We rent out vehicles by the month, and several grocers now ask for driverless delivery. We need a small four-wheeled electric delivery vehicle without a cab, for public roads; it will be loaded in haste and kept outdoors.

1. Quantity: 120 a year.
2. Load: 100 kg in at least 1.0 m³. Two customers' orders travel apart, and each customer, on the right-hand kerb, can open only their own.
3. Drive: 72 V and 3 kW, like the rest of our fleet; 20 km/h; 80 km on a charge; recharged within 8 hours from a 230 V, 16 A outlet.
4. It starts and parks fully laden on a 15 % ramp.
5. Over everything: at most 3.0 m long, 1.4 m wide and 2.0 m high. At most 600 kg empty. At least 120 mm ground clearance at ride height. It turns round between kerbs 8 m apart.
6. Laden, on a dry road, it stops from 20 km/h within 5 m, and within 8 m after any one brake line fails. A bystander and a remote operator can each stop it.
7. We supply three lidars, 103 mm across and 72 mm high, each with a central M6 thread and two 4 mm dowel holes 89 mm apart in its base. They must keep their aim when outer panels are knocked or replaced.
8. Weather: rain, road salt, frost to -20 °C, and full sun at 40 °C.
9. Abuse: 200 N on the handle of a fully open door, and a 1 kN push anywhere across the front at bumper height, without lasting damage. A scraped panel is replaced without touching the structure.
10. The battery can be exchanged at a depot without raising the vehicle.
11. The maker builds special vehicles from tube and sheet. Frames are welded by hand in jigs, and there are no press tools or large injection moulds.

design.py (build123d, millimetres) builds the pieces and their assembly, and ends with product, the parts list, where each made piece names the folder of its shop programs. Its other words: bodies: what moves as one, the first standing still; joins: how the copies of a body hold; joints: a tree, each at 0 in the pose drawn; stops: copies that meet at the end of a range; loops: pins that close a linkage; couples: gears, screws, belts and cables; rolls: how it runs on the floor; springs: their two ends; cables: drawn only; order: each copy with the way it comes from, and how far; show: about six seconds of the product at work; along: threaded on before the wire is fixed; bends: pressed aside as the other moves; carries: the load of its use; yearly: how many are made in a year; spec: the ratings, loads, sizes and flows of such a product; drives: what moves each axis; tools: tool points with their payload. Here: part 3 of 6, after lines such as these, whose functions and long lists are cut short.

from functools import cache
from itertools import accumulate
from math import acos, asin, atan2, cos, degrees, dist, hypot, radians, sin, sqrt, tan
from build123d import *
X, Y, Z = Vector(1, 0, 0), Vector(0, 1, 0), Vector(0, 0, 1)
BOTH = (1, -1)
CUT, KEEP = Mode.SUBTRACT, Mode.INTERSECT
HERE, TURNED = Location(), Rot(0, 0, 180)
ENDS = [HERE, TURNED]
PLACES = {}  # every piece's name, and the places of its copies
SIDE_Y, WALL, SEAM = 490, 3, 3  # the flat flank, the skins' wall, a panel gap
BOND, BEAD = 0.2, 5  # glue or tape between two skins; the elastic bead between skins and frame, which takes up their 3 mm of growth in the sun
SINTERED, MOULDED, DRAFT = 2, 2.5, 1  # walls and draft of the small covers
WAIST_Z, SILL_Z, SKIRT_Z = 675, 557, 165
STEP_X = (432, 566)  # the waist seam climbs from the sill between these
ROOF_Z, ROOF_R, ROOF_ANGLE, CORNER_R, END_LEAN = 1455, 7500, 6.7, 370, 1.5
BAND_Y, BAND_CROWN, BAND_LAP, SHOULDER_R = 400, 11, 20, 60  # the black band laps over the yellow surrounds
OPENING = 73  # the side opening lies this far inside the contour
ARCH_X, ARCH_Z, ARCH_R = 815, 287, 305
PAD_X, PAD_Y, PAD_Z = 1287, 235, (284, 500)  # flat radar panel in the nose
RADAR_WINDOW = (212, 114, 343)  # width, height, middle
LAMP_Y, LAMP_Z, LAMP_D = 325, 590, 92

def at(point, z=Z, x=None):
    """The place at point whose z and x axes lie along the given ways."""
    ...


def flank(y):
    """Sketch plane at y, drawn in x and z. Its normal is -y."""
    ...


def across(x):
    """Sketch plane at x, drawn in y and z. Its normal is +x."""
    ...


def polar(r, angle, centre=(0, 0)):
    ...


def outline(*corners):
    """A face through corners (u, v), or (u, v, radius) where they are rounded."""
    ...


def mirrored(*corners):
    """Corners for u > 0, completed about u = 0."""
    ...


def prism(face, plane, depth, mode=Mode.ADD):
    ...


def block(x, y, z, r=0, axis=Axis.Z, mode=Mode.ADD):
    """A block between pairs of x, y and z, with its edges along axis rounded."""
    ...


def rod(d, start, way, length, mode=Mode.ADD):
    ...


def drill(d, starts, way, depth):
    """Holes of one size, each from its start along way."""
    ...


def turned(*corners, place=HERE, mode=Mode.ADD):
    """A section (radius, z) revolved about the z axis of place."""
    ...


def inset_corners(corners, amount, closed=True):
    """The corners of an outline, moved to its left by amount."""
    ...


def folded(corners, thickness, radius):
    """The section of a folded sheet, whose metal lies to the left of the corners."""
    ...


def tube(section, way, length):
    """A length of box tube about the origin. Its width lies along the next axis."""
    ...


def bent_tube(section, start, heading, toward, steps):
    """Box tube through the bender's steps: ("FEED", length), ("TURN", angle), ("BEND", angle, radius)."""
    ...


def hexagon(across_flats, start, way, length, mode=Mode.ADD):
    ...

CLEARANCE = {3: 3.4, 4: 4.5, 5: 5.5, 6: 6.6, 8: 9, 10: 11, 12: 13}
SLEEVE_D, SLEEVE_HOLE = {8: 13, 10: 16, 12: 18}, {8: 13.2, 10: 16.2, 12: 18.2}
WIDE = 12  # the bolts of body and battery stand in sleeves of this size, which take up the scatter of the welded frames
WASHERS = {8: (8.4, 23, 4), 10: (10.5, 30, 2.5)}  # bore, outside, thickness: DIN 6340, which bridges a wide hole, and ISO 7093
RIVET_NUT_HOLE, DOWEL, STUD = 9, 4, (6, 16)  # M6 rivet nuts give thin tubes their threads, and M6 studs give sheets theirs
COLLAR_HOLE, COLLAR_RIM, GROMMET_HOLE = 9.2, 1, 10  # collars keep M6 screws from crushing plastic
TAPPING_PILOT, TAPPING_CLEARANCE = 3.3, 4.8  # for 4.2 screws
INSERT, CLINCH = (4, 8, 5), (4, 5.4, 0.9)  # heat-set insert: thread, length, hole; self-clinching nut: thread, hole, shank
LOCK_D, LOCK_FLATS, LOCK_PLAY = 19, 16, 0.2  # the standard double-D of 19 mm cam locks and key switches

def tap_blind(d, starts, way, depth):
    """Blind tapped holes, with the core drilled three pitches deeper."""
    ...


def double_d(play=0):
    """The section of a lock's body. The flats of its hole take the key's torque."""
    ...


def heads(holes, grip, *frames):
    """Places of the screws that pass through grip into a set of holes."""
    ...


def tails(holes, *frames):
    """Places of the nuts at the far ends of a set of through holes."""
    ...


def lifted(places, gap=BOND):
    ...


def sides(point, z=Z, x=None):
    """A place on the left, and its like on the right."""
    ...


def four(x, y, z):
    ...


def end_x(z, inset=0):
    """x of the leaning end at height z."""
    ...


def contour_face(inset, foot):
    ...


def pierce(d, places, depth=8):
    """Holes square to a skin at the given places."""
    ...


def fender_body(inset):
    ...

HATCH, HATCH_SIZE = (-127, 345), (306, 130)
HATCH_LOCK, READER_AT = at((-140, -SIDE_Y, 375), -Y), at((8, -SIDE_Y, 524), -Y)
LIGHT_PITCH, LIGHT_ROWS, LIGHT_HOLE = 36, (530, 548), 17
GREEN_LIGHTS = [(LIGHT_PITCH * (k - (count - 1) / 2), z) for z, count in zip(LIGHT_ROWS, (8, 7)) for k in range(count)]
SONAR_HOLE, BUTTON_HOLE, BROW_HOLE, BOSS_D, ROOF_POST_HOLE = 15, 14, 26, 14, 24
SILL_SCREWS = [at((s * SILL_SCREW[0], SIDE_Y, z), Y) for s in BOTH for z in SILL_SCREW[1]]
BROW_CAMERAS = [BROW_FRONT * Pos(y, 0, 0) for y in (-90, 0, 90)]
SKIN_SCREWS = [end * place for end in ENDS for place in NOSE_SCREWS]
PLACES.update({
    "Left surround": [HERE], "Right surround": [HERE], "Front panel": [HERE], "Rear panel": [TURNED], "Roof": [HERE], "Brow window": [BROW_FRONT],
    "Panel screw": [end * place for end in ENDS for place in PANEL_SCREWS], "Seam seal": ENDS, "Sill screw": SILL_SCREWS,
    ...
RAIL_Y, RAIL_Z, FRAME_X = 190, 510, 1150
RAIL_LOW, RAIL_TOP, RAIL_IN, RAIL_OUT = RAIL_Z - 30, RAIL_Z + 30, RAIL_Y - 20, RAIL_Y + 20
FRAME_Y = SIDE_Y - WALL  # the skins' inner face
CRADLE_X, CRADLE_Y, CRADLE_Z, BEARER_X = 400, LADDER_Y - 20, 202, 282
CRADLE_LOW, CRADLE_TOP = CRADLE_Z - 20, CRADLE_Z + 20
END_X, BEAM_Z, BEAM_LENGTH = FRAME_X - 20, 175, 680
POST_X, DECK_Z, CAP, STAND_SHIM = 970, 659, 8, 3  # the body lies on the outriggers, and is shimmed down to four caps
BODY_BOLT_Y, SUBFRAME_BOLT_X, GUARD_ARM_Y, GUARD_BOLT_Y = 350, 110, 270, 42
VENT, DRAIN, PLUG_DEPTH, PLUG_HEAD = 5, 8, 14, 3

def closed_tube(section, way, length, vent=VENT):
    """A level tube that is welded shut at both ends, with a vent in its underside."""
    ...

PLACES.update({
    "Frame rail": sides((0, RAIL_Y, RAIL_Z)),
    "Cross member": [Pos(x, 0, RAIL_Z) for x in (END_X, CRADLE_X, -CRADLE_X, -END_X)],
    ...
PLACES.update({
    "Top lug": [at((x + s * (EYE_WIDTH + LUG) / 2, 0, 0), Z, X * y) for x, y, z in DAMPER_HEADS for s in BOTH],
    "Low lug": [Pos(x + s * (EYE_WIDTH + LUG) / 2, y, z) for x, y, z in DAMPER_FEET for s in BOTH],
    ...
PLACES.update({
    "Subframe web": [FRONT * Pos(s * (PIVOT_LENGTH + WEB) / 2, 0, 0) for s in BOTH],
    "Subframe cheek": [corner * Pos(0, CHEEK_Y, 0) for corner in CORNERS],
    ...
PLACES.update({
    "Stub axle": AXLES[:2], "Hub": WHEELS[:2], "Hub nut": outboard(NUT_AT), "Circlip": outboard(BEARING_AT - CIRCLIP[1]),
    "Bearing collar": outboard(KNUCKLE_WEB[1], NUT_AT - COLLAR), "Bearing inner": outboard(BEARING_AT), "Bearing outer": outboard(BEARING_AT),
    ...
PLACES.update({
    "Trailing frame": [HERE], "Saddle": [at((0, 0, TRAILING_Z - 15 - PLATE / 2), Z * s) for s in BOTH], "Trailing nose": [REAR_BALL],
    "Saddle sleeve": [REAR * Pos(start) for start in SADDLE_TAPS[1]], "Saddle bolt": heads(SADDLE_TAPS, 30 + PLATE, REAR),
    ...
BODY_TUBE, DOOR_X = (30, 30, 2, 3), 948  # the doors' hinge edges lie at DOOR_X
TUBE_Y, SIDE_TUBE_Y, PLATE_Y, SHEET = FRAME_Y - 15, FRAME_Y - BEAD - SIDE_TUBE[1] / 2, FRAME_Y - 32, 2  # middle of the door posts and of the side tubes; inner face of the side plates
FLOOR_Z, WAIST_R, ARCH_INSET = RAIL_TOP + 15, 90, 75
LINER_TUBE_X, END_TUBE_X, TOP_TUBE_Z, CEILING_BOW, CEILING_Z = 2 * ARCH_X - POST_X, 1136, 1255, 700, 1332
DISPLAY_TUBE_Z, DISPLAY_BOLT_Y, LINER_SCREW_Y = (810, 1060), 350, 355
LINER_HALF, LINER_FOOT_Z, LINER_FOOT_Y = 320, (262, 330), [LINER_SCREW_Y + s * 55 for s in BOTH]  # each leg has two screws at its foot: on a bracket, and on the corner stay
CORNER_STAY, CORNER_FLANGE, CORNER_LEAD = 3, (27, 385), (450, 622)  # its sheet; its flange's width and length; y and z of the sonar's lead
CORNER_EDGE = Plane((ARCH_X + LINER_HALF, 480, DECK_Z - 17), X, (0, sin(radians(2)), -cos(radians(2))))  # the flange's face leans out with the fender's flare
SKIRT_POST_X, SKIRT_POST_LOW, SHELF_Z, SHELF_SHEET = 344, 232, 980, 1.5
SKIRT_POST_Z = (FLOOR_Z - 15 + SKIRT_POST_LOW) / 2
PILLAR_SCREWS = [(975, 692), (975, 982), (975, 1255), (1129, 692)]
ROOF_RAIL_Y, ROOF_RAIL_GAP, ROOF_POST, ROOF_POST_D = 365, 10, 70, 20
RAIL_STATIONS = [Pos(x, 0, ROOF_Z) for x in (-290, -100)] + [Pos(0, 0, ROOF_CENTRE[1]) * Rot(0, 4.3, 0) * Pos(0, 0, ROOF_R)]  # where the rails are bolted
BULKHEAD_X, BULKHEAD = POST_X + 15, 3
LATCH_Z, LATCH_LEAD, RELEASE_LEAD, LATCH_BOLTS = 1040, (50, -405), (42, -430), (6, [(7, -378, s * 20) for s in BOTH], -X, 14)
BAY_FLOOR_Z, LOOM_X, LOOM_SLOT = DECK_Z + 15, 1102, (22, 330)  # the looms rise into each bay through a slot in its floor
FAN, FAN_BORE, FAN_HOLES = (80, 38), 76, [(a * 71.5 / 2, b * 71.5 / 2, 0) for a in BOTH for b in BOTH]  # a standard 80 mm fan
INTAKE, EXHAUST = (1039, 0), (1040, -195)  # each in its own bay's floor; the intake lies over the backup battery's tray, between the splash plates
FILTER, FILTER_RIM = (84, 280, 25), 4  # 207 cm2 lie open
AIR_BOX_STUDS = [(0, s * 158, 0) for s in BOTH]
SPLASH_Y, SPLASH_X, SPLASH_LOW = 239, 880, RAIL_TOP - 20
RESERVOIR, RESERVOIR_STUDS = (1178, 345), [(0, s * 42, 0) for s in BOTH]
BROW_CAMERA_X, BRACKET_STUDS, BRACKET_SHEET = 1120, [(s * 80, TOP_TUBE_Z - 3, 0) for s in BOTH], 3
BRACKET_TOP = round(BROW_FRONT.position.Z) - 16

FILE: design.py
def make_display_tube():
    with BuildPart() as part:
        tube(BODY_TUBE, Y, 2 * PLATE_Y)
        drill(RIVET_NUT_HOLE, [(15, s * DISPLAY_BOLT_Y, 0) for s in BOTH], -X, 5)
    return part.part


def bead(face):
    """Adhesive between a side tube and a skin, drawn in x and z."""
    with BuildPart() as part:
        prism(face, flank(BEAD / 2), BEAD)
    return part.part


def arch_bead(outer, inner, foot):
    with BuildSketch() as sketch:
        add(contour_face(outer, foot))
        add(contour_face(inner, foot - 10), mode=CUT)
    return sketch.sketch.face()


def make_surround_bead():
    return bead(arch_bead(ARCH_INSET - 12, OPENING - 1, WAIST_Z + 4))


def make_cover_bead():
    with BuildPart() as part:
        add(bead(arch_bead(OPENING + SEAM + 2, ARCH_INSET + 12, WAIST_Z)))
        block((110 - DOOR_X, DOOR_X - 110), (-BEAD, BEAD), (0, ROOF_Z), mode=KEEP)
    return part.part


def make_cover_foot_bead():
    return bead(outline(*mirrored((STEP_X[0] - 30, FLOOR_Z + 5), (STEP_X[0] - 30, FLOOR_Z + 12))))


def make_fender_bead():
    post, low, high = SKIRT_POST_X + 12, FLOOR_Z - 12, DECK_Z - 12
    return bead(folded([(post, SKIRT_POST_LOW + 13), (post, low), (STEP_X[0] + 4, low), (STEP_X[1] + 4, high), (END_TUBE_X - 16, high)], 7, 8))


def make_sill_bead():
    return bead(folded(mirrored((SKIRT_POST_X - 4, SKIRT_POST_LOW + 13), (SKIRT_POST_X - 4, FLOOR_Z - 5)), 7, 8))


def make_roof_post():
    with BuildPart() as part:
        rod(ROOF_POST_D, (0, 0, 0), Z, ROOF_POST)
        tap_blind(8, [(0, 0, ROOF_POST)], -Z, 20)
    return part.part


# The door's inner shell, in x and z; its flat, the gasket and the side plate's window lie further in
SHELL_CORNERS = [(4, 574, 40), (430, 574, 40), (582, 692, 0), (890, 692, 40), (890, 1300, 40), (820, 1314, 0), (400, 1349, 0), (4, 1359, 40)]
SHELL_FLANGE, SHELL_DEPTH, SHELL_WALL, GASKET, GASKET_FOAM, WINDOW_INSET = 12, 20, 1.5, (25, 45), 14, 47
RIB_TUBE, RIB_X = (SHELL_DEPTH, SHELL_DEPTH, 1.5, 2), (52, 842)


def shell_outline(inset):
    corners = [(x, z, max(r - inset, 8) if r else 60) for x, z, r in SHELL_CORNERS]
    return outline(*inset_corners(corners, inset))


def side_plate():
    """Stiffens the side frame and walls the cargo space; its windows lead into the bays."""
    with BuildPart() as part:
        prism(contour_face(ARCH_INSET - 11, DECK_Z - 15), flank(SHEET / 2), SHEET)
        prism(outline(*mirrored((STEP_X[0], FLOOR_Z - 15), (STEP_X[1], DECK_Z - 15))), flank(SHEET / 2), SHEET)
        for end in ENDS:
            add(end * Solid.extrude(flank(SHEET) * outline((995, 706, 15), (1110, 706, 15), (1100, 1090, 60), (1050, 1185, 15), (995, 1185, 15)), -Y * 2 * SHEET), mode=CUT)
    return part.part


def make_left_side_plate():
    return side_plate()


def make_right_side_plate():
    """The door gaskets lie on it."""
    with BuildPart() as part:
        add(side_plate())
        for end in ENDS:
            add(end * Solid.extrude(flank(SHEET) * shell_outline(WINDOW_INSET), -Y * 2 * SHEET), mode=CUT)
        drill(CLEARANCE[6], [(s * HINGE[0], -SHEET, z + dz) for s in BOTH for z in HINGE_Z for x, y, dz in HINGE_TAPS[1]], Y, 2 * SHEET)
        drill(GROMMET_HOLE, [(HINGE[0], -SHEET, KEY_LEAD_Z - 60)], Y, 2 * SHEET)
    return part.part


def make_floor():
    """Sealant fills the 1 mm beside floor, ceiling and bulkheads."""
    low, high = FLOOR_Z + 15, DECK_Z + 15
    with BuildPart() as part:
        half = [(STEP_X[0] - 8, low), (STEP_X[1] - 8, high), (BULKHEAD_X, high)]
        prism(folded([*[(-x, z) for x, z in half[::-1]], *half], SHEET, 4), flank(PLATE_Y - 1), 2 * PLATE_Y - 2)
        drill(CLEARANCE[WIDE], [place.position for place in BODY_BOLTS], -Z, SHEET)
        drill(GROMMET_HOLE, [(s * RELEASE_LEAD[0], RELEASE_LEAD[1], low) for s in BOTH], Z, SHEET)
    return part.part


def make_ceiling():
    """One half; the other is the same, turned."""
    with BuildPart() as part:
        low = TOP_TUBE_Z + 15
        prism(folded([(0.5, CEILING_Z - SHEET), (CEILING_BOW + 30, CEILING_Z - SHEET), (POST_X - 25, low), (BULKHEAD_X, low)], SHEET, 4), flank(PLATE_Y - 1), 2 * PLATE_Y - 2)
        drill(GROMMET_HOLE, [(LATCH_LEAD[0], s * LATCH_LEAD[1], CEILING_Z) for s in BOTH], -Z, SHEET)  # for the latch's lead
    return part.part


def make_divider():
    low, high = FLOOR_Z + 15 + SHEET, CEILING_Z - SHEET
    with BuildPart() as part:
        prism(folded([(30, high), (-1, high), (-1, low), (30, low)], SHEET, 2), flank(PLATE_Y - 1), 2 * PLATE_Y - 2)
        drill(CLEARANCE[10], [(x, y, LATCH_Z + z) for x, y, z in LATCH_BOLTS[1]], -X, 14)  # wide, so that the latches can be set to their strikers
    return part.part


def make_shelf():
    """A pan with its four flanges down."""
    length, half, flange = BULKHEAD_X - 1, PLATE_Y - 14, 25
    with BuildPart() as part:
        prism(folded([(length, -flange), (length, 0), (0, 0), (0, -flange)], SHELF_SHEET, 2), flank(half - 6), 2 * half - 12)
        prism(folded([(half, -flange), (half, 0), (-half, 0), (-half, -flange)], SHELF_SHEET, 2), across(6), length - 12)
    return part.part

def bulkhead(studs, leads=()):
    """Ends the cargo space, and carries a bay's equipment on studs, so that nothing can be undone from a locker. x runs across it, y up, z into the bay."""
    with BuildPart() as part:
        block((1 - PLATE_Y, PLATE_Y - 1), (DECK_Z - 15, TOP_TUBE_Z + 15), (0, BULKHEAD), 8)
        drill(STUD[0], studs, Z, BULKHEAD)
        for lead in leads:
            drill(GROMMET_HOLE, [lead], Z, BULKHEAD)
    return part.part


def make_front_bulkhead():
    return bulkhead(bay_studs(FRONT_UNITS) + BRACKET_STUDS, [(20 - PLATE_Y, KEY_LEAD_Z - 60, 0)])


def make_rear_bulkhead():
    return bulkhead(bay_studs(REAR_UNITS))


def loom_slot(outset):
    x, y = (size / 2 + outset for size in LOOM_SLOT)
    return outline((LOOM_X + x, -y, 4 + outset), (LOOM_X + x, y, 4 + outset), (LOOM_X - x, y, 4 + outset), (LOOM_X - x, -y, 4 + outset))


def filter_outline(outset, radius=3):
    x, y = (size / 2 + outset for size in FILTER[:2])
    return outline(*mirrored((x, -y, radius), (x, y, radius)))


def bay_floor():
    """Shuts the bay against the road's spray. Sealant closes it to the side plates; what runs down the panel drains at its front edge."""
    back, half, front = BULKHEAD_X + BULKHEAD, PLATE_Y - 1, round(end_x(BAY_FLOOR_Z)) - 4
    rim = [(back + 8, half), (front - 12, half, 10), (front, BAND_Y)]
    with BuildPart() as part:
        prism(outline(*rim, (front + 2 * BAND_CROWN, 0, 7000), *[(x, -y, *r) for x, y, *r in rim[::-1]]), Plane.XY.offset(BAY_FLOOR_Z), SHEET)
        prism(folded([(back, BAY_FLOOR_Z + 26), (back, BAY_FLOOR_Z), (back + 10, BAY_FLOOR_Z)], SHEET, 2), flank(half - 39), 2 * half - 78)
        prism(loom_slot(2), Plane.XY.offset(BAY_FLOOR_Z), SHEET, CUT)
    return part.part


def make_front_bay_floor():
    with BuildPart() as part:
        add(bay_floor())
        prism(Pos(INTAKE) * filter_outline(-FILTER_RIM), Plane.XY.offset(BAY_FLOOR_Z), SHEET, CUT)
        drill(STUD[0], [Vector(*centre, BAY_FLOOR_Z) + Vector(stud) for centre, feet in ((INTAKE, AIR_BOX_STUDS), (RESERVOIR, RESERVOIR_STUDS)) for stud in feet], Z, SHEET)
    return part.part


def make_rear_bay_floor():
    centre = Vector(*EXHAUST, BAY_FLOOR_Z)
    with BuildPart() as part:
        add(bay_floor())
        drill(FAN_BORE, [centre], Z, SHEET)
        drill(CLINCH[1], [centre + Vector(hole) for hole in FAN_HOLES], Z, SHEET)
    return part.part


def make_splash_plate():
    """The wheel well's inner wall: it keeps the tyre's spray off the air's mouths."""
    front, step = END_TUBE_X - 15, BULKHEAD_X + 12
    with BuildPart() as part:
        prism(outline((SPLASH_X, SPLASH_LOW, 15), (front, SPLASH_LOW, 15), (front, BAY_FLOOR_Z - 1), (step, BAY_FLOOR_Z - 1), (step, DECK_Z - 15), (SPLASH_X, DECK_Z - 15, 15)), flank(SHEET / 2), SHEET)
    return part.part


def make_loom_seal():
    """Its bristles, which close round the cables, are left out"""
    with BuildPart() as part:
        prism(loom_slot(6), Plane.XY.offset(BAY_FLOOR_Z + SHEET), 3)
        prism(loom_slot(1.8), Plane.XY.offset(BAY_FLOOR_Z + SHEET), -8)
        prism(loom_slot(0), Plane.XY.offset(BAY_FLOOR_Z - 6), 11, CUT)
    return part.part


def make_camera_bracket():
    """Holds the three driving cameras to the frame, in line, behind the brow's window."""
    back = BULKHEAD_X + BULKHEAD
    with BuildPart() as part:
        prism(folded([(BROW_CAMERA_X + 12, BRACKET_TOP), (back, BRACKET_TOP), (back, TOP_TUBE_Z - 20)], BRACKET_SHEET, 3), flank(115), 230)
        drill(CLEARANCE[5], [(BROW_CAMERA_X, place.position.Y, BRACKET_TOP) for place in BROW_CAMERAS], -Z, BRACKET_SHEET)
        drill(CLEARANCE[6], [(back, y, z) for y, z, w in BRACKET_STUDS], X, BRACKET_SHEET)
    return part.part


def make_lamp_plate():
    with BuildPart() as part:
        prism(outline(*mirrored((150, 600, 15), (240, 552, 15), (380, 552, 15), (380, DECK_Z + 15, 8))), across(0), 3)
        drill(CLEARANCE[6], [(0, s * LAMP_Y + x, LAMP_Z) for s in BOTH for x, y, z in LAMP_TAPS[1]] + [(0, x, SPEAKER_Z) for x, y, z in LAMP_TAPS[1]], X, 3)
        drill(12, [(0, s * LAMP_Y, LAMP_Z + 22) for s in BOTH], X, 3)  # for the lamps' leads
    return part.part


def make_arch_liner():
    """The slots at its feet leave the body room to float on the ladder."""
    half, top, (long_leg, short_leg) = LINER_HALF, DECK_Z - 15, LINER_FOOT_Z
    with BuildPart() as part:
        prism(folded([(half, short_leg - 30), (half, top), (-half, top), (-half, long_leg - 32)], WALL, 125), flank(100), 200)
        drill(COLLAR_HOLE, [(s * (POST_X - ARCH_X), 0, top) for s in BOTH], -Z, WALL)
        for x, z in ((-half, long_leg), (half - WALL, short_leg)):
            with BuildSketch(across(x)):
                with Locations([(y - LINER_SCREW_Y, z) for y in LINER_FOOT_Y]):
                    SlotOverall(COLLAR_HOLE + 5, COLLAR_HOLE)
            extrude(amount=WALL, mode=CUT)
    return part.part


def make_liner_bracket():
    """Lies on the cradle tube, and holds the foot of the liner's long leg."""
    face, z = ARCH_X - LINER_HALF, LINER_FOOT_Z[0]
    with BuildPart() as part:
        prism(folded([(CRADLE_X - 12, CRADLE_TOP), (face, CRADLE_TOP), (face, z + 16)], SHEET, 2), flank(72), 144)
        drill(RIVET_NUT_HOLE, [(face, y - LINER_SCREW_Y, z) for y in LINER_FOOT_Y], -X, SHEET)
    return part.part


def make_corner_stay_b():
    """Hangs from the end tube. The fender's corner is bonded to its flange, and the liner's short leg is screwed to its web. Front left and rear right."""
    (width, length), top, z, inner, back = CORNER_FLANGE, DECK_Z - 15, LINER_FOOT_Z[1], min(LINER_FOOT_Y) - 18, CORNER_EDGE.origin.X
    head, foot = (tuple(CORNER_EDGE.from_local_coords((0, 8, along)))[1:] for along in (0, length))
    with BuildPart() as part:
        prism(outline((PLATE_Y - 65, top), (PLATE_Y - 65, z + 130, 60), (inner, z + 20, 12), (inner, z - 20, 12), (PLATE_Y - 15, foot[1], 20), foot, head, (PLATE_Y, top)), across(back), CORNER_STAY)
        prism(folded([(0, 8), (0, 0), (width, 0)], CORNER_STAY, 4), CORNER_EDGE, length)
        drill(RIVET_NUT_HOLE, [(back, y, z) for y in LINER_FOOT_Y], X, CORNER_STAY)
        drill(GROMMET_HOLE, [(back, *CORNER_LEAD)], X, CORNER_STAY)
    return part.part


def make_corner_stay_a():
    return mirror(make_corner_stay_b(), Plane.XZ)


def make_corner_bead_b():
    """Fills the gap between the stay's flange and the fender."""
    width, length = CORNER_FLANGE
    with BuildPart() as part:
        prism(outline((9, 0), (9, -20), (width - 2, -20), (width - 2, 0)), CORNER_EDGE.offset(5), length - 10)
        add(fender_body(WALL), mode=KEEP)
    return part.part


def make_corner_bead_a():
    return mirror(make_corner_bead_b(), Plane.XZ)


def pillar_panel():
    with BuildPart() as part:
        prism(contour_face(OPENING + 2, WAIST_Z + 1), flank(WALL / 2), WALL)
        block((DOOR_X + 4, 1300), (-WALL, WALL), (0, 1500), mode=KEEP)
        drill(CLEARANCE[6], [(x, -WALL, z) for x, z in PILLAR_SCREWS], Y, 2 * WALL)
    return part.part


def make_front_pillar_panel():
    with BuildPart() as part:
        add(pillar_panel())
        drill(CLEARANCE[5], [(SIDE_SENSOR[0] + x, -WALL, SIDE_SENSOR[1]) for x, y, z in SIDE_SENSOR_TAPS[1]], Y, 2 * WALL)
        drill(GROMMET_HOLE, [(SIDE_SENSOR_LEAD[0], -WALL, SIDE_SENSOR_LEAD[1])], Y, 2 * WALL)  # the sensor's lead goes in here
    return part.part


def make_rear_pillar_panel():
    with BuildPart() as part:
        add(pillar_panel())
        drill(TAPPING_CLEARANCE, [(STALK[0], -WALL, STALK[1] + y) for x, y, z in STALK_PILOTS[1]], Y, 2 * WALL)
        drill(BUTTON_HOLE, [(PILLAR_CAMERA[0], -WALL, PILLAR_CAMERA[1])], Y, 2 * WALL)
        drill(GROMMET_HOLE, [(STALK_LEAD[0], -WALL, STALK_LEAD[1])], Y, 2 * WALL)  # the camera's lead goes in here
    return part.part


def door_outline(centre_gap=2):
    """The front door, in x and z."""
    low, high = SILL_Z + SEAM / 2, WAIST_Z + SEAM / 2
    with BuildSketch() as sketch:
        add(outline((centre_gap, low), (STEP_X[0] - 1, low, 20), (STEP_X[1] - 1, high, 20), (DOOR_X, high, 3), (DOOR_X, 1500), (centre_gap, 1500)))
        add(contour_face(OPENING + SEAM, 500), mode=KEEP)
        fillet(sketch.vertices().sort_by_distance((DOOR_X, 1300, 0))[0], 90)
    return sketch.sketch.face()


def make_left_cover():
    """The left side is shut"""
    with BuildPart() as part:
        prism(door_outline(0), flank(FRAME_Y + SHEET), SHEET)
        mirror(about=Plane.YZ)
    return part.part


BAYS = [end * at((BULKHEAD_X, 0, 0), X, Y) for end in ENDS]
FLOOR_BOLTS = (8, [(a * CRADLE_X, b * BODY_BOLT_Y, FLOOR_Z + 15 + SHEET) for a in BOTH for b in BOTH], -Z, 90 + SHEET)
BODY_BOLTS = heads(FLOOR_BOLTS, 0) + four(POST_X, RAIL_Y, DECK_Z + 15 + SHEET)  # under thick washers; the body floats 2.5 mm each way, and is lined up with the nose before they are tightened
BEAD_Y = FRAME_Y - BEAD / 2
LINERS = [end * Pos(ARCH_X, s * LINER_SCREW_Y, 0) for end in ENDS for s in BOTH]
LINER_SCREWS = [liner * at((s * (POST_X - ARCH_X), 0, DECK_Z - 15 - WALL), -Z) for liner in LINERS for s in BOTH] + [
    liner * at((s * (LINER_HALF - WALL), y - LINER_SCREW_Y, z), X * -s) for s, z in zip((-1, 1), LINER_FOOT_Z) for liner in LINERS for y in LINER_FOOT_Y]  # the tops, the long legs, the short legs
PLACES.update({
    "Arch": [end * Pos(0, SIDE_TUBE_Y, 0) for end in ENDS], "Waist rail": sides((0, SIDE_TUBE_Y, 0)),
    "Left side plate": [Pos(0, PLATE_Y + SHEET / 2, 0)], "Right side plate": [Pos(0, -PLATE_Y - SHEET / 2, 0)],
    "Door post": [end * Pos(POST_X, s * TUBE_Y, 0) for end in ENDS for s in BOTH],
    "Skirt post": [at((a * SKIRT_POST_X, b * SIDE_TUBE_Y, SKIRT_POST_Z), Z, X * a) for a in BOTH for b in BOTH],
    "Cross tube": [Pos(0, 0, FLOOR_Z), *(Pos(s * x, 0, z) for x, z in ((END_TUBE_X, DECK_Z), (POST_X, TOP_TUBE_Z), (CEILING_BOW, CEILING_Z - SHEET - 15)) for s in BOTH),
                   *(station * Pos(0, 0, ROOF_RAIL_GAP - ROOF_POST - 15) for station in RAIL_STATIONS), *(Pos(s * (STEP_X[1] + 12), 0, DECK_Z) for s in BOTH)],
    "Floor tube": [Pos(s * CRADLE_X, 0, FLOOR_Z) for s in BOTH],
    "Deck tube": [Pos(s * x, 0, DECK_Z) for x in (LINER_TUBE_X, POST_X) for s in BOTH],
    "Display tube": [Pos(END_TUBE_X, 0, z) for z in DISPLAY_TUBE_Z],
    "Roof post": [station * Pos(0, s * ROOF_RAIL_Y, ROOF_RAIL_GAP - ROOF_POST) for s in BOTH for station in RAIL_STATIONS],
    "Lamp plate": [end * Pos(END_TUBE_X + 15, 0, 0) for end in ENDS],
    "Floor": [HERE], "Ceiling": ENDS, "Divider": [HERE], "Shelf": [end * Pos(1, 0, SHELF_Z) for end in ENDS], "Front bulkhead": BAYS[:1], "Rear bulkhead": BAYS[1:],
    "Front bay floor": [HERE], "Rear bay floor": [TURNED], "Loom seal": ENDS, "Camera bracket": [HERE],
    "Deck sleeve": lifted(BODY_BOLTS, -SHEET), "Outrigger sleeve": tails(FLOOR_BOLTS), "Body washer": BODY_BOLTS + tails(FLOOR_BOLTS),
    "Floor bolt": lifted(BODY_BOLTS[:4], WASHERS[8][2]), "Floor nut": lifted(tails(FLOOR_BOLTS), WASHERS[8][2]), "Stand bolt": lifted(BODY_BOLTS[4:], WASHERS[8][2]),
    "Surround bead": sides((0, BEAD_Y, 0)), "Fender bead": [end * Pos(0, s * BEAD_Y, 0) for end in ENDS for s in BOTH], "Sill bead": [Pos(0, -BEAD_Y, 0)],
    "Cover bead": [Pos(0, BEAD_Y, 0)], "Cover foot bead": [Pos(0, BEAD_Y, 0)],
    "Arch liner": LINERS, "Liner screw": lifted(LINER_SCREWS, COLLAR_RIM), "Liner bracket": [liner * Pos(-ARCH_X, 0, 0) for liner in LINERS],
    "Corner stay A": ENDS, "Corner stay B": ENDS, "Corner bead A": ENDS, "Corner bead B": ENDS, "Splash plate": [end * Pos(0, s * SPLASH_Y, 0) for end in ENDS for s in BOTH],
    "Front pillar panel": sides((0, SIDE_Y - WALL / 2, 0)), "Rear pillar panel": [TURNED * Pos(0, -s * (SIDE_Y - WALL / 2), 0) for s in BOTH],
    "Pillar screw": [at((a * x, b * SIDE_Y, z), Y * b) for a in BOTH for b in BOTH for x, z in PILLAR_SCREWS],
    "Left cover": [HERE],
})
PLACES["Panel spacer"] = lifted(PLACES["Pillar screw"][3::4] + SILL_SCREWS, -WALL - BEAD)

# ---------------------------------------------------------------- doors; drawn as the front one, the rear is its mirror image
DOOR_SWING, HINGE, HINGE_Z, HINGE_HEIGHT = 100, (940, -481), (790, 1170), 80  # concealed hinges
DOOR_IN, STRAP = SHEET - SIDE_Y, (25, 12)
PAN_Y = DOOR_IN + SHELL_DEPTH + SHELL_WALL
HINGE_TAPS = (6, [(0, -PLATE_Y - SHEET - HINGE[1], s * 25) for s in BOTH], -Y, 11)
STRAP_X, STRAP_BOLT_Z = HINGE[0] - 33, 14
HANDLE, HANDLE_SIZE, KEY_LOCK, KEY_LEAD_Z = (141, 975), (66, 206), (64, 947), 990
KEY_GROMMET = at((SHELL_CORNERS[3][0] - SHELL_FLANGE - SHELL_WALL / 2, (DOOR_IN + PAN_Y) / 2, KEY_LEAD_Z), X)
STRIKER_X, STRIKER_BAR_Y, STRIKER_BOLT_Z = 79, -432, 24
STRIKER_TAPS = (6, [(STRIKER_X, DOOR_IN + SHELL_DEPTH, s * STRIKER_BOLT_Z) for s in BOTH], -Y, SHELL_DEPTH)
STAY_DOOR, STAY_BODY = (480, 1075), (CEILING_BOW, -380, CEILING_Z - SHEET - 30)  # the stay's anchors
STAY_EYE, STAY_SLEEVE, STAY_CRANK = (20, 2, 24), (7, 16), 18  # its eye's width, thickness and tang; the sleeve on the tang; the taut rope's angle to both seats
STAY_TANG = at((STAY_EYE[0] / 2, 0, STAY_EYE[1] / 2), X.rotate(Axis.Y, -STAY_CRANK), Y)  # z runs along the rope
STAY_LOOP_LOW, STAY_LOOP_SIDE = (730, -430), [(820, -456, 1110), (780, -457, 1215)]  # where the slack rope lies
HOOK, HOOK_LIFT = (-410, 0), 48  # the pivot lies in line with the pull on the striker


def door_skin(with_lock):
    (x, z), (width, height) = HANDLE, HANDLE_SIZE
    with BuildPart() as part:
        prism(door_outline(), flank(DOOR_IN), SHEET)
        block((x - width / 2 + 5.7, x + width / 2 - 5.7), (-SIDE_Y, DOOR_IN), (z - height / 2 + 5.7, z + height / 2 - 5.7), 16.3, Axis.Y, CUT)
        if with_lock:
            prism(Pos(KEY_LOCK) * double_d(LOCK_PLAY), flank(DOOR_IN), SHEET, CUT)
    return part.part


def make_front_door_skin():
    return door_skin(True)


def make_rear_door_skin():
    return mirror(door_skin(False), Plane.YZ)


def door_shell(with_lead):
    """A pan of the skin's own alloy, so that the two grow alike and the door stays flat on its gasket in sun and frost. Its open corners drain the door."""
    lip = 2 * SHELL_WALL
    corners = [c[:2] for c in inset_corners(SHELL_CORNERS, SHELL_FLANGE + SHELL_WALL + lip)]
    rim = folded([(0, SHELL_DEPTH), (lip, SHELL_DEPTH), (lip, 0), (lip + SHELL_WALL + SHELL_FLANGE, 0)], SHELL_WALL, SHELL_WALL)
    points = [Vector(x, DOOR_IN, z) for x, z in corners]
    reliefs = [13 if k == 2 else 0.5 for k in range(len(points))]  # the rims at the hollow corner would overlap in the flat
    with BuildPart() as part:
        prism(outline(*corners), flank(PAN_Y), SHELL_WALL)
        for k in range(len(points)):
            edge = points[k] - points[k - 1]
            prism(rim, Plane(points[k - 1], Y.cross(edge), edge).offset(reliefs[k - 1]), edge.length - reliefs[k - 1] - reliefs[k])
        drill(CLEARANCE[6], [(STAY_DOOR[0], PAN_Y - SHELL_WALL, STAY_DOOR[1]), *((x, y, LATCH_Z + z) for x, y, z in STRIKER_TAPS[1])], Y, SHELL_WALL)
        if with_lead:
            pierce(GROMMET_HOLE, [KEY_GROMMET], SHELL_WALL)
    return part.part


def make_door_rib():
    """Bonded to skin and shell, in line with a hinge"""
    with BuildPart() as part:
        tube(RIB_TUBE, X, RIB_X[1] - RIB_X[0])
    return part.part


def make_front_door_shell():
    return door_shell(True)


def make_rear_door_shell():
    return mirror(door_shell(False), Plane.YZ)


def make_gasket():
    """The door squeezes it by a third, with 150 N in all. Its hollow is left out"""
    with BuildPart() as part:
        prism(shell_outline(GASKET[0]), flank(GASKET_FOAM / 2), GASKET_FOAM)
        prism(shell_outline(GASKET[1]), flank(GASKET_FOAM / 2), GASKET_FOAM, CUT)
    return part.part


def make_hinge_strap():
    length = HINGE_Z[1] - HINGE_Z[0] + 120
    with BuildPart() as part:
        block((-STRAP[0] / 2, STRAP[0] / 2), (0, STRAP[1]), (-length / 2, length / 2))
        drill(6, [(0, 0, a * (HINGE_Z[1] - HINGE_Z[0]) / 2 + b * STRAP_BOLT_Z) for a in BOTH for b in BOTH], Y, STRAP[1])
    return part.part


def make_hinge_post_leaf():
    """Its spine marks the end of the swing, where the stay comes taut and takes the load."""
    back, half = HINGE_TAPS[1][0][1], HINGE_HEIGHT / 2
    with BuildPart() as part:
        prism(outline((0, 0), polar(14, 60), (14.9, 14), (14.9, back), (-8, back), (-8, 10), polar(7, 130)), Plane.XY.offset(-half), HINGE_HEIGHT)
        rod(12, (0, 0, -half), Z, HINGE_HEIGHT)
        drill(12.6, [(0, 0, -25.1)], Z, 50.2)
        rod(6, (0, 0, -half), Z, HINGE_HEIGHT)
        drill(*HINGE_TAPS)
    return part.part


def make_hinge_door_leaf():
    skin, strap = DOOR_IN - HINGE[1], DOOR_IN + STRAP[1] - HINGE[1]
    with BuildPart() as part:
        prism(outline((0, 0), (-12, strap + 5), (-45, strap + 5), (-45, strap), (-19, strap), (-19, skin + 0.1), polar((-skin - 0.1) / sin(radians(DOOR_SWING - 60)), 60 - DOOR_SWING)), Plane.XY.offset(-25), 50)
        rod(12, (0, 0, -25), Z, 50)
        drill(6.1, [(0, 0, -25)], Z, 50)
        drill(CLEARANCE[6], [(STRAP_X - HINGE[0], strap, s * STRAP_BOLT_Z) for s in BOTH], Y, 5)
    return part.part


def make_handle():
    """A flush pull with a lip for the fingers; z is out of the door."""
    width, height = (size / 2 for size in HANDLE_SIZE)
    with BuildPart() as part:
        block((-width, width), (-height, height), (0, 2.5), 22)
        block((6 - width, width - 6), (6 - height, height - 6), (-20, 0), 16)
        block((8 - width, width - 8), (8 - height, height - 8), (SINTERED - 20, 0), 14, mode=CUT)
        block((22 - width, width - 8), (8 - height, height - 8), (0, 2.5), 14, mode=CUT)
    return part.part


def make_key_lock():
    with BuildPart() as part:
        prism(double_d(), Plane.XY, -19)
        turned((0, 0), (13, 0), (11, 3), (0, 3))
        block((-1, 1), (-5, 5), (-6, 3), mode=CUT)
    return part.part


def make_key_lock_nut():
    with BuildPart() as part:
        hexagon(22, (0, 0, 0), Z, 4)
        drill(19, [(0, 0, 0)], Z, 4)
    return part.part


def make_striker_block():
    with BuildPart() as part:
        block((STRIKER_X - 20, STRIKER_X + 20), (DOOR_IN, DOOR_IN + SHELL_DEPTH), (-36, 36))
        drill(*STRIKER_TAPS)
    return part.part


def make_stay_block():
    """One is bonded into each door, and one welded under the ceiling."""
    with BuildPart() as part:
        block((-20, 20), (-20, 20), (0, SHELL_DEPTH))
        drill(6, [(0, 0, 0)], Z, SHELL_DEPTH)
    return part.part


def make_stay_eye():
    """Its tang is cranked, so that the taut rope leaves the sleeve without a kink."""
    (width, thickness, tang), (d, length) = STAY_EYE, STAY_SLEEVE
    knee = (width / 2, thickness / 2)
    middle = [(0, thickness / 2), knee, polar(tang, STAY_CRANK, knee)]
    with BuildPart() as part:
        rod(width, (0, 0, 0), Z, thickness)
        prism(folded(inset_corners(middle, -thickness / 2, False), thickness, thickness), flank(d / 2 - 0.5), d - 1)
        turned((0, tang - length), (d / 2, tang - length), (d / 2, tang), (0, tang), place=STAY_TANG)  # swaged onto the wire
        drill(CLEARANCE[6], [(0, 0, 0)], Z, thickness)
    return part.part


def make_striker():
    with BuildPart() as part:
        block((STRIKER_X - 25, STRIKER_X + 25), (PAN_Y, PAN_Y + 3), (-33, 33), 6, Axis.Y)
        prism(outline((STRIKER_X - 22, PAN_Y), (STRIKER_X + 22, PAN_Y), (STRIKER_X + 22, STRIKER_BAR_Y + 3, 8), (STRIKER_X - 22, STRIKER_BAR_Y + 3, 8)), Plane.XY.offset(-3), 6)
        block((STRIKER_X - 16, STRIKER_X + 16), (PAN_Y + 5, STRIKER_BAR_Y - 3), (-3, 3), 3, mode=CUT)
        drill(CLEARANCE[6], [(x, PAN_Y, z) for x, y, z in STRIKER_TAPS[1]], Y, 3)
    return part.part


def make_latch():
    """Its motor lifts the hook; a switch in it reports the shut door."""
    with BuildPart() as part:
        block((1, STRIKER_X + 11), (-452, -394), (-24, 44), 5, Axis.X)
        block((1, 7), (-452, -366), (-32, 44), 5, Axis.X)
        block((STRIKER_X - 26, STRIKER_X + 11), (-452, STRIKER_BAR_Y + 4.5), (-4, 4), mode=CUT)
        block((STRIKER_X - 3.1, STRIKER_X + 3.1), (-450, -396), (-21, 40), mode=CUT)
        rod(6, (STRIKER_X - 4, *HOOK), X, 8)
        drill(CLEARANCE[6], LATCH_BOLTS[1], -X, 6)
    return part.part


def make_latch_hook():
    """As it swings down, its long tooth draws the door onto the gasket."""
    bar = STRIKER_BAR_Y - 3.2 - HOOK[0]
    with BuildPart() as part:
        prism(outline((8, -8, 7), (8, 12, 7), (bar - 12, 12, 5), (bar - 12, -2), (bar - 2, -19), (bar - 0.5, -19), (bar, -3), (bar, 4), (-12, 4), (-9, -8, 3)), across(-3), 6)
        drill(6.1, [(-3, 0, 0)], X, 6)
    return part.part


def doors(point, z=Z, x=X):
    """A place on the front door, and its like on the rear one, where the piece is upside down."""
    swap = Pos(0, 0, point[2]) * Rot(0, 180, 0) * Pos(0, 0, -point[2])
    return [at(point, z, x), swap * at(point, z, x)]


def swung(point, angle):
    """A point of a door, turned about that door's hinges; a positive angle opens it."""
    s = 1 if point.X > 0 else -1
    hinge = Vector(s * HINGE[0], HINGE[1], 0)
    return hinge + (point - hinge).rotate(Axis.Z, s * angle)


def stay_eyes(door, body):
    """A stay's two eyes on their seats, each turned to point at the other when the door stands open."""
    return [at(seat.position, Plane(seat).z_dir, swung(other.position, angle) - seat.position) for seat, other, angle in ((door, body, -DOOR_SWING), (body, door, DOOR_SWING))]


HINGES = [doors((*HINGE, z))[k] for k in range(2) for z in HINGE_Z]
LATCHES = doors((0, 0, LATCH_Z))
STAY_BLOCKS = doors((STAY_DOOR[0], DOOR_IN, STAY_DOOR[1]), Y) + [at((s * STAY_BODY[0], *STAY_BODY[1:]), -Z, -Y) for s in BOTH]
STAY_SEATS = list(zip(lifted(STAY_BLOCKS[:2], SHELL_DEPTH + SHELL_WALL), lifted(STAY_BLOCKS[2:], SHELL_DEPTH)))
STAY_EYES = [stay_eyes(*seats)[n] for n in range(2) for seats in STAY_SEATS]
PLACES.update({
    "Front door skin": [HERE], "Rear door skin": [HERE], "Front door shell": [HERE], "Rear door shell": [HERE],
    "Door rib": [Pos(s * sum(RIB_X) / 2, DOOR_IN + SHELL_DEPTH / 2, z) for s in BOTH for z in HINGE_Z],
    "Gasket": [Pos(0, -PLATE_Y - SHEET - GASKET_FOAM / 2, 0) * end for end in ENDS],
    "Hinge strap": doors((STRAP_X, DOOR_IN, sum(HINGE_Z) / 2)), "Hinge post leaf": HINGES, "Hinge door leaf": HINGES,
    "Hinge post screw": heads(HINGE_TAPS, SHEET, *HINGES),
    "Hinge door screw": [hinge * at((STRAP_X - HINGE[0], DOOR_IN + STRAP[1] + 5 - HINGE[1], s * STRAP_BOLT_Z), Y) for hinge in HINGES for s in BOTH],
    "Handle": doors((HANDLE[0], -SIDE_Y, HANDLE[1]), -Y), "Key lock": [at((KEY_LOCK[0], -SIDE_Y, KEY_LOCK[1]), -Y)], "Key lock nut": [at((KEY_LOCK[0], DOOR_IN, KEY_LOCK[1]), Y)],
    "Striker block": LATCHES, "Striker": LATCHES, "Striker screw": heads(STRIKER_TAPS, SHELL_WALL + 3, *LATCHES),
    "Stay block": STAY_BLOCKS, "Stay eye": STAY_EYES, "Stay screw": lifted(STAY_EYES, STAY_EYE[1]),
    "Latch": LATCHES, "Latch hook": [latch * Pos(STRIKER_X, *HOOK) for latch in LATCHES],
    "Latch bolt": heads(LATCH_BOLTS, 0, LATCHES[0]), "Latch nut": tails(LATCH_BOLTS, LATCHES[0]),
})

# ---------------------------------------------------------------- guard and nose
GUARD_TUBE, GUARD_X, GUARD_HIGH, GUARD_KNEE, GUARD_SWEEP, GUARD_SWEEP_R = (25, 50, 2, 4), 1318, 246, 345, 23, 150
GUARD_CLAMP = 40  # a straight for the bender's clamp
HOOP_Y, HOOP_TOP, HOOP_R = 292, 622, 110
GUARD_PLATE = 10
NOSE_POST, NOSE_POST_D = 30, 14
NOSE_WEB_X = PAD_X - WALL - NOSE_POST
RADAR_TAPS = (5, [(s * 70, 0, 0) for s in BOTH], Z, 10)
STANDOFF, LIGHT_BOARD, LIGHT_BOARD_HOLES, LIGHT_BOARD_PLUG = 8, (312, 40), [(-148, 0), (54, 9), (148, 0)], (70, -9)
LAMP_TAPS, LENS_X, SPEAKER_Z = (6, [(s * 18, 0, 0) for s in BOTH], Z, 12), 1257, 624


def guard_steps():
    """From the left upright, round the left end, along the bottom and round the right end. The ends sweep back."""
    stub, sweep, clamp = ("FEED", GUARD_KNEE - HOOP_Y - 12.5), ("BEND", GUARD_SWEEP, GUARD_SWEEP_R), ("FEED", GUARD_CLAMP)
    end = [sweep, clamp, ("TURN", -90), ("BEND", 180, GUARD_HIGH / 2), clamp, ("TURN", 90), sweep]
    return (0, HOOP_Y + 12.5, GUARD_HIGH), Y, -Z, [stub, ("TURN", 90), *end, ("FEED", 2 * GUARD_KNEE), *end, stub]


def make_guard_loop():
    with BuildPart() as part:
        bent_tube(GUARD_TUBE, *guard_steps())
    return part.part


def hoop_steps():
    leg = [("FEED", HOOP_TOP - HOOP_R - BEAM_Z - 12.5), ("BEND", 90, HOOP_R)]
    return (0, HOOP_Y, 12.5), Z, -Y, [*leg, ("FEED", 2 * (HOOP_Y - HOOP_R)), *leg[::-1]]


def make_guard_hoop():
    with BuildPart() as part:
        bent_tube(GUARD_TUBE, *hoop_steps())
        drill(VENT, [(0, 0, HOOP_TOP - BEAM_Z)], -Z, 15)
    return part.part


GUARD_ARM_TUBE = (50, 25, 2, 4)


def make_guard_arm():
    return closed_tube(GUARD_ARM_TUBE, X, GUARD_X - 25 - FRAME_X - GUARD_PLATE)


def make_guard_plate():
    with BuildPart() as part:
        block((0, GUARD_PLATE), (-GUARD_BOLT_Y - 16, GUARD_BOLT_Y + 16), (-17, 19), 6, Axis.X)
        drill(10, [(0, s * GUARD_BOLT_Y, 0) for s in BOTH], X, GUARD_PLATE)
    return part.part


def make_nose_bracket():
    """Carries nose, radar and light board."""
    y, back = RAIL_OUT + SHEET, NOSE_WEB_X - SHEET
    with BuildPart() as part:
        prism(folded([(END_X - 14, -y), (NOSE_WEB_X, -y), (NOSE_WEB_X, y), (END_X - 14, y)], SHEET, 2), Plane.XY.offset(300), 188)
        prism(outline(*mirrored((170, 480), (170, LIGHT_ROWS[1] + 14, 8))), across(back), SHEET)
        drill(CLEARANCE[5], [(back, x, RADAR_WINDOW[2]) for x, y, z in RADAR_TAPS[1]], X, SHEET)
        drill(4.2, [(back, y, sum(LIGHT_ROWS) / 2 + z) for y, z in LIGHT_BOARD_HOLES], X, SHEET)
        drill(24, [(back, 0, RADAR_WINDOW[2]), (back, 60, 500)], X, SHEET)  # for the plugs
    return part.part


def make_nose_post():
    with BuildPart() as part:
        rod(NOSE_POST_D, (0, 0, 0), -Z, NOSE_POST)
        drill(6, [(0, 0, 0)], -Z, NOSE_POST)
    return part.part


def make_radar():
    with BuildPart() as part:
        block((-112, 112), (-54, 54), (0, 26), 10)
        rod(20, (0, 0, 0), -Z, 16)
        drill(*RADAR_TAPS)
    return part.part


def make_charge_plate():
    """Behind the hatch: charging socket, main switch, the doors' release and earth bolt"""
    x, z = HATCH
    with BuildPart() as part:
        prism(outline((x - 130, CRADLE_TOP), (x + 130, CRADLE_TOP), (x + 130, z + 60, 12), (x - 130, z + 60, 12)), flank(0), -3)
        drill(CLEARANCE[6], [(SOCKET[0] + u, 0, SOCKET[1]) for u, v, w in SOCKET_TAPS[1]], Y, 3)
        drill(CLEARANCE[5], [(place.position.X, 0, place.position.Z) for place in PLACES["Hatch hinge screw"]], Y, 3)
        for d, (u, v) in ((32, SOCKET), (19, RELEASE_PULL), (CLEARANCE[6], EARTH_BOLT)):
            drill(d, [(u, 0, v)], Y, 3)
        prism(Pos(MAIN_SWITCH) * double_d(LOCK_PLAY), flank(0), -3, CUT)
    return part.part


def make_hatch_hinge_base():
    """The bar between its cheeks stops the hatch when it lies level."""
    back, half, sheet = HATCH_HINGE_TAPS[1][0][1], GOOSENECK[0] / 2 + 0.1, GOOSENECK[2]
    with BuildPart() as part:
        for x in (half, -half - sheet):
            prism(outline((-4, -4), (back - 10, -28), (back, -28), (back, 0), (4, 14), (-4, 14)), across(x), sheet)
        block((-half, half), (back - 10, back), (-28, -8))
        block((-half, half), (-4, -sheet / 2), (6, 14))
        rod(3, (-half, 0, 0), X, 2 * half)
        drill(*HATCH_HINGE_TAPS)
    return part.part


def make_hatch_hinge_arm():
    """Its neck reaches round the sill's edge."""
    (width, radius, sheet), skin = GOOSENECK, WALL + BOND - SIDE_Y - HATCH_AXIS[0]
    with BuildPart() as part:
        rod(2 * (radius + sheet), (-width / 2, 0, 0), X, width)
        drill(2 * radius, [(-width / 2, 0, 0)], X, width)
        block((-width / 2, width / 2), (skin, radius + sheet), (-sheet / 2, radius + sheet), mode=KEEP)
        block((-width / 2, width / 2), (skin, 0), (-sheet, radius - 1), mode=CUT)
        block((-width / 2, width / 2), (skin, skin + sheet), (radius + 1, 45))
        block((-width / 2, width / 2), (0, radius + 1), (-sheet / 2, sheet / 2))
        rod(7, (-width / 2, 0, 0), X, width)
        drill(3.1, [(-width / 2, 0, 0)], X, width)
    return part.part


def make_hatch_lock():
    with BuildPart() as part:
        prism(double_d(), Plane.XY, -19)
        turned((0, 0), (12, 0), (10.5, 3), (7.05, 3), (7.05, 1.4), (0, 1.4))
        drill(10.1, [(0, 0, 3)], -Z, 22)
        prism(outline((0, 0), *(polar(7.2, angle) for angle in range(-15, 106, 40))), Plane.XY.offset(-19), 4.1, CUT)  # the quarter turn
    return part.part

def make_hatch_barrel():
    with BuildPart() as part:
        turned((0, -19.1), (5, -19.1), (5, 1.5), (7, 1.5), (7, 3), (0, 3))
        prism(outline((0, 0), polar(6.6, 75), polar(6.6, 105)), Plane.XY.offset(-19.1), 4.1)
        block((-3, 3), (-3, 3), (-21.5, -19.1))
        block((-1, 1), (-4, 4), (-6, 3), mode=CUT)
        drill(*CAM_TAP)
    return part.part


def make_hatch_cam():
    """It is cranked, to bear on the back of the sill."""
    with BuildPart() as part:
        prism(folded([(50, -WALL - BOND), (30, -WALL - BOND), (16, -19.1), (-8, -19.1)], 2.5, 2), across(-8), 16)
        block((-3.03, 3.03), (-3.03, 3.03), (-22, -19), mode=CUT)
    return part.part


def make_release_pull():
    """Opens both latches by wire when there is no power."""
    with BuildPart() as part:
        turned((0, -19), (9.5, -19), (9.5, 0), (13, 0), (13, 3), (4, 3), (4, 14), (13, 16), (13, 22, 3), (0, 22))
    return part.part


def make_hatch_lock_nut():
    return make_key_lock_nut()


def make_charge_socket():
    with BuildPart() as part:
        block((-40, 40), (-32, 32), (0, 14), 8)
        rod(52, (0, 0, 14), Z, 12)
        rod(30, (0, 0, 0), -Z, 30)
        drill(7, [(*polar(12, 90 + 120 * k), 26) for k in range(3)], -Z, 14)
        drill(*SOCKET_TAPS)
    return part.part


def make_lamp():
    length = LENS_X - END_TUBE_X - 18
    with BuildPart() as part:
        turned((0, 0), (30, 0), (30, 30), (LAMP_D / 2, length - 50), (LAMP_D / 2, length + 3), (LAMP_D / 2 - 2, length + 3), (LAMP_D / 2 - 2, length), (0, length))
        drill(*LAMP_TAPS)
    return part.part


def make_lamp_lens():
    with BuildPart() as part:
        turned((0, 0), (LAMP_D / 2 - 2, 0), (LAMP_D / 2 - 2, 6), (24, 13, 90), (0, 13))
    return part.part


def make_speaker():
    with BuildPart() as part:
        block((-28, 28), (-18, 18), (0, 30), 8)
        add(Solid.make_loft([Plane.XY.offset(z) * outline(*mirrored((w, -h, 8), (w, h, 8))).outer_wire() for z, w, h in ((30, 26, 16), (72, 56, 22))], ruled=True))
        block((-48, 48), (-15, 15), (68, 72), 6, mode=CUT)
        drill(*LAMP_TAPS)
    return part.part


def make_green_lens():
    with BuildPart() as part:
        turned((0, -14), (LIGHT_HOLE / 2 - 0.05, -14), (LIGHT_HOLE / 2 - 0.05, 1.5), (4, 4, 8), (0, 4))
    return part.part


def make_light_board():
    with BuildPart() as part:
        block(*[(-size / 2, size / 2) for size in LIGHT_BOARD], (0, BOARD), 3)
        drill(3.2, [(x, y, 0) for x, y in LIGHT_BOARD_HOLES], Z, BOARD)
    return part.part


def make_sonar():
    with BuildPart() as part:
        turned((0, -20), (SONAR_HOLE / 2 - 0.05, -20), (SONAR_HOLE / 2 - 0.05, 0), (9.5, 0), (8.5, 1.5), (0, 1.5))
    return part.part


def make_card_reader():
    with BuildPart() as part:
        block((-50, 50), (-19, 19), (0, 7), 5)
        rod(11, (0, 0, 0), -Z, 14)
    return part.part


SOCKET, SOCKET_TAPS = (HATCH[0] - 85, HATCH[1] - 10), (6, [(s * 31, 0, 0) for s in BOTH], Z, 12)
MAIN_SWITCH, EARTH_BOLT, CHARGE_Y = (HATCH[0] + 60, SOCKET[1]), (HATCH[0] - 20, HATCH[1] - 45), -FRAME_Y + NOSE_POST
RELEASE_PULL = (HATCH[0] + 22, HATCH[1] - 25)
HATCH_RESTS = [at((HATCH[0] + s * 118, -SIDE_Y, HATCH[1] + 48), -Y) for s in BOTH]
HATCH_AXIS, GOOSENECK = (7.5 - SIDE_Y, HATCH[1] - HATCH_SIZE[1] / 2 - 20), (30, 21, 2.5)  # y and z of the hatch's hinges; their neck's width, radius and thickness
CAM_TAP = (4, [(0, 0, -21.5)], Z, 10)
HATCH_HINGES, HATCH_HINGE_TAPS = [Pos(HATCH[0] + s * 90, *HATCH_AXIS) for s in BOTH], (5, [(s * 9, CHARGE_Y - HATCH_AXIS[0], -18) for s in BOTH], -Y, 10)
SOCKET_AT, RADAR_AT = at((SOCKET[0], CHARGE_Y, SOCKET[1]), -Y), at((NOSE_WEB_X, 0, RADAR_WINDOW[2]), X)
LAMPS = [end * at((END_TUBE_X + 18, s * LAMP_Y, LAMP_Z), X) for end in ENDS for s in BOTH]
LENSES = [end * at((LENS_X, s * LAMP_Y, LAMP_Z), X) for end in ENDS for s in BOTH]
SPEAKER_AT = at((END_TUBE_X + 18, 0, SPEAKER_Z), X)
LIGHT_BOARD_AT = at((NOSE_WEB_X - SHEET + STANDOFF, 0, sum(LIGHT_ROWS) / 2), X)
PLACES.update({
    "Guard loop": [Pos(GUARD_X, 0, BEAM_Z)], "Guard hoop": [Pos(GUARD_X, 0, BEAM_Z)],
    "Guard arm": sides(((GUARD_X - 25 + FRAME_X + GUARD_PLATE) / 2, GUARD_ARM_Y, BEAM_Z)), "Guard plate": sides((FRAME_X, GUARD_ARM_Y, BEAM_Z)),
    "Guard bolt": [at((FRAME_X - 40, a * GUARD_ARM_Y + b * GUARD_BOLT_Y, BEAM_Z), -X) for a in BOTH for b in BOTH],
    "Nose bracket": ENDS, "Nose post": lifted(SKIN_SCREWS + HATCH_RESTS, -WALL),
    "Radar": [RADAR_AT], "Radar screw": heads(RADAR_TAPS, SHEET, RADAR_AT),
    "Charge plate": [Pos(0, CHARGE_Y, 0)], "Charge socket": [SOCKET_AT], "Charge socket screw": heads(SOCKET_TAPS, 3, SOCKET_AT),
    "Headlamp": LAMPS[:2], "Headlamp lens": LENSES[:2], "Tail lamp": LAMPS[2:], "Tail lamp lens": LENSES[2:], "Speaker": [SPEAKER_AT],
    "Lamp screw": heads(LAMP_TAPS, 3, *LAMPS, SPEAKER_AT),
    "Green lens": [at((PAD_X, y, z), X) for y, z in GREEN_LIGHTS], "Light board": [LIGHT_BOARD_AT],
    "Card reader": [READER_AT],
    "Hatch hinge base": HATCH_HINGES, "Hatch hinge arm": HATCH_HINGES, "Hatch hinge screw": heads(HATCH_HINGE_TAPS, 3, *HATCH_HINGES),
    "Hatch lock": [HATCH_LOCK], "Hatch barrel": [HATCH_LOCK], "Hatch cam": [HATCH_LOCK], "Cam screw": heads(CAM_TAP, 0.1, HATCH_LOCK), "Hatch lock nut": [HATCH_LOCK * at((0, 0, -WALL), -Z)],
    "Main switch": [at((MAIN_SWITCH[0], CHARGE_Y, MAIN_SWITCH[1]), -Y)], "Main switch nut": [at((MAIN_SWITCH[0], CHARGE_Y + 3, MAIN_SWITCH[1]), Y)],
    "Release pull": [at((RELEASE_PULL[0], CHARGE_Y, RELEASE_PULL[1]), -Y)], "Release nut": [at((RELEASE_PULL[0], CHARGE_Y + 3, RELEASE_PULL[1]), Y)],
    "Earth bolt": [at((EARTH_BOLT[0], CHARGE_Y, EARTH_BOLT[1]), -Y)], "Earth nut": [at((EARTH_BOLT[0], CHARGE_Y + 3, EARTH_BOLT[1]), Y)],
})
PLACES["Beam sleeve"] = PLACES["Guard bolt"]

# ---------------------------------------------------------------- roof rails, sensor bridge and pods
ROOF_RAIL_TUBE, ROOF_RAIL_START, ROOF_RAIL_ANGLE = (40, 40, 2, 6), -345, 4.7
ROOF_RAIL_TOP = ROOF_Z + ROOF_RAIL_GAP + 40
RAIL_PLUG = (6, 37.8, 17.9)  # its rim, top and half width
RAIL_ENDS = {  # rim, top and the top's inside, in x and z
    "Rail nose": ([(0.8, 0), (230, -3, 400), (326, -13)], [(0.7, 40), (185, 33, 500), (325, -5)], [(3.2, 37.4), (184.6, 30.5, 497.5), (322.5, -6.9)]),
    "Rail tail": ([(0.8, 0), (43, -9)], [(0.7, 40), (16, 40, 20), (42, 0)], [(3.2, 37.5), (14.6, 37.5, 17.5), (39.5, -0.7)])}
BRIDGE_X, BRIDGE_TOP, BRIDGE_CROWN_Y, BRIDGE_KNEE_Z, BRIDGE_FOOT_Z, BRIDGE_SHEET, BRIDGE_RIM = (-335, -50), 1707, 147, 1526, 1470, 3, 36
BRIDGE_Y, BRIDGE_SCREWS = ROOF_RAIL_Y + 20, [(x, ROOF_RAIL_TOP - 20) for x in (-312, -195, -75)]
LIDAR_D, LIDAR_HIGH, LIDAR_TAP = 103, 72, (6, [(0, 0, 0)], Z, 12)
SEAT, SEAT_X, TOP_LIDAR_X, MAST_X, MAST, MAST_D = (140, 200, 12), -141, -125, -197, 39, 24
SEAT_TAPS = (6, [(SEAT_X + a * 56, b * 84, 0) for a in BOTH for b in BOTH], Z, SEAT[2])
LIDAR_PINS, MAST_PIN = [(0, s * 44.5, 0) for s in BOTH], (-8, 0, 0)  # dowels keep the sensors' calibration
SEAT_PINS = [Vector(pin) + X * x for x, pins in ((TOP_LIDAR_X, LIDAR_PINS), (MAST_X, [MAST_PIN])) for pin in pins]
CAMERA_BAR, CAMERA_Y, CAMERA_TAP = (30, 350, 6), (-156, -108, 108, 156), (5, [(0, -16, 0)], Y, 8)
HUB_AT, HUB_TAPS = Pos(-175, -228, ROOF_RAIL_TOP + 3), (5, [(s * 60, 0, 0) for s in BOTH], Z, 8)
BRIDGE_CABLE = (-262, -60)
POD, POD_ANGLE, POD_R, POD_Z, POD_SLOT = (1270, 507, 697), 32, 62, (-30, 103), (15, 61)
POD_BACK, POD_GAP, POD_LEAD = -110, 2, (14, 6)  # the pod's outline ends inside the pillar; its gap to the skin; y and z of the lidar's lead
LIDAR_ARM, LIDAR_DOWEL = 10, 16
POD_AT = Pos(POD) * Rot(0, 0, POD_ANGLE)
POD_CAP_PILOTS = (TAPPING_PILOT, [(-64, s * 26, POD_SLOT[1]) for s in BOTH], -Z, 14)
SIDE_SENSOR, SIDE_SENSOR_D, SIDE_SENSOR_TAPS = (1066, 960), 128, (5, [(s * 28, 0, 0) for s in BOTH], Z, 10)
STALK, STALK_REACH, STALK_PILOTS, PILLAR_CAMERA = (1030, 1042), 100, (TAPPING_PILOT, [(0, s * 24, 0) for s in BOTH], Z, 12), (1062, 1119)
SIDE_SENSOR_LEAD, STALK_LEAD = (SIDE_SENSOR[0] - 8, SIDE_SENSOR[1] - 130), (STALK[0], STALK[1] - 140)


def roof_rail_steps():
    return (ROOF_RAIL_START, 0, ROOF_RAIL_TOP - 20), X, -Z, [("FEED", -ROOF_RAIL_START), ("BEND", ROOF_RAIL_ANGLE, ROOF_R + ROOF_RAIL_GAP + 20)]


def make_roof_rail():
    with BuildPart() as part:
        bent_tube(ROOF_RAIL_TUBE, *roof_rail_steps())
        for d, depth in ((CLEARANCE[8], 42), (SLEEVE_HOLE[8], 6)):
            pierce(d, lifted(RAIL_STATIONS, ROOF_RAIL_GAP + 40), depth)
        drill(RIVET_NUT_HOLE, [(x, -20, z) for x, z in BRIDGE_SCREWS], Y, 40)
    return part.part


def rail_end_solid(top, half_width, radius):
    """What lies under a line drawn in x and z, with drafted flanks and ends and rounded shoulders."""
    lean, low = tan(radians(DRAFT)), -30
    (x0, z0), (x1, z1) = top[0][:2], top[-1][:2]
    with BuildPart() as part:
        prism(outline((x0 - lean * (z0 - low), low), *top, (x1 + lean * (z1 - low), low)), flank(half_width), 2 * half_width)
        draft(part.faces().filter_by(Axis.Y), Plane.XY, DRAFT)
        fillet([e for face in part.faces() if face.normal_at().Z > 0.3 for e in face.edges() if abs(e.center().Y) > 10], radius)
    return part.part
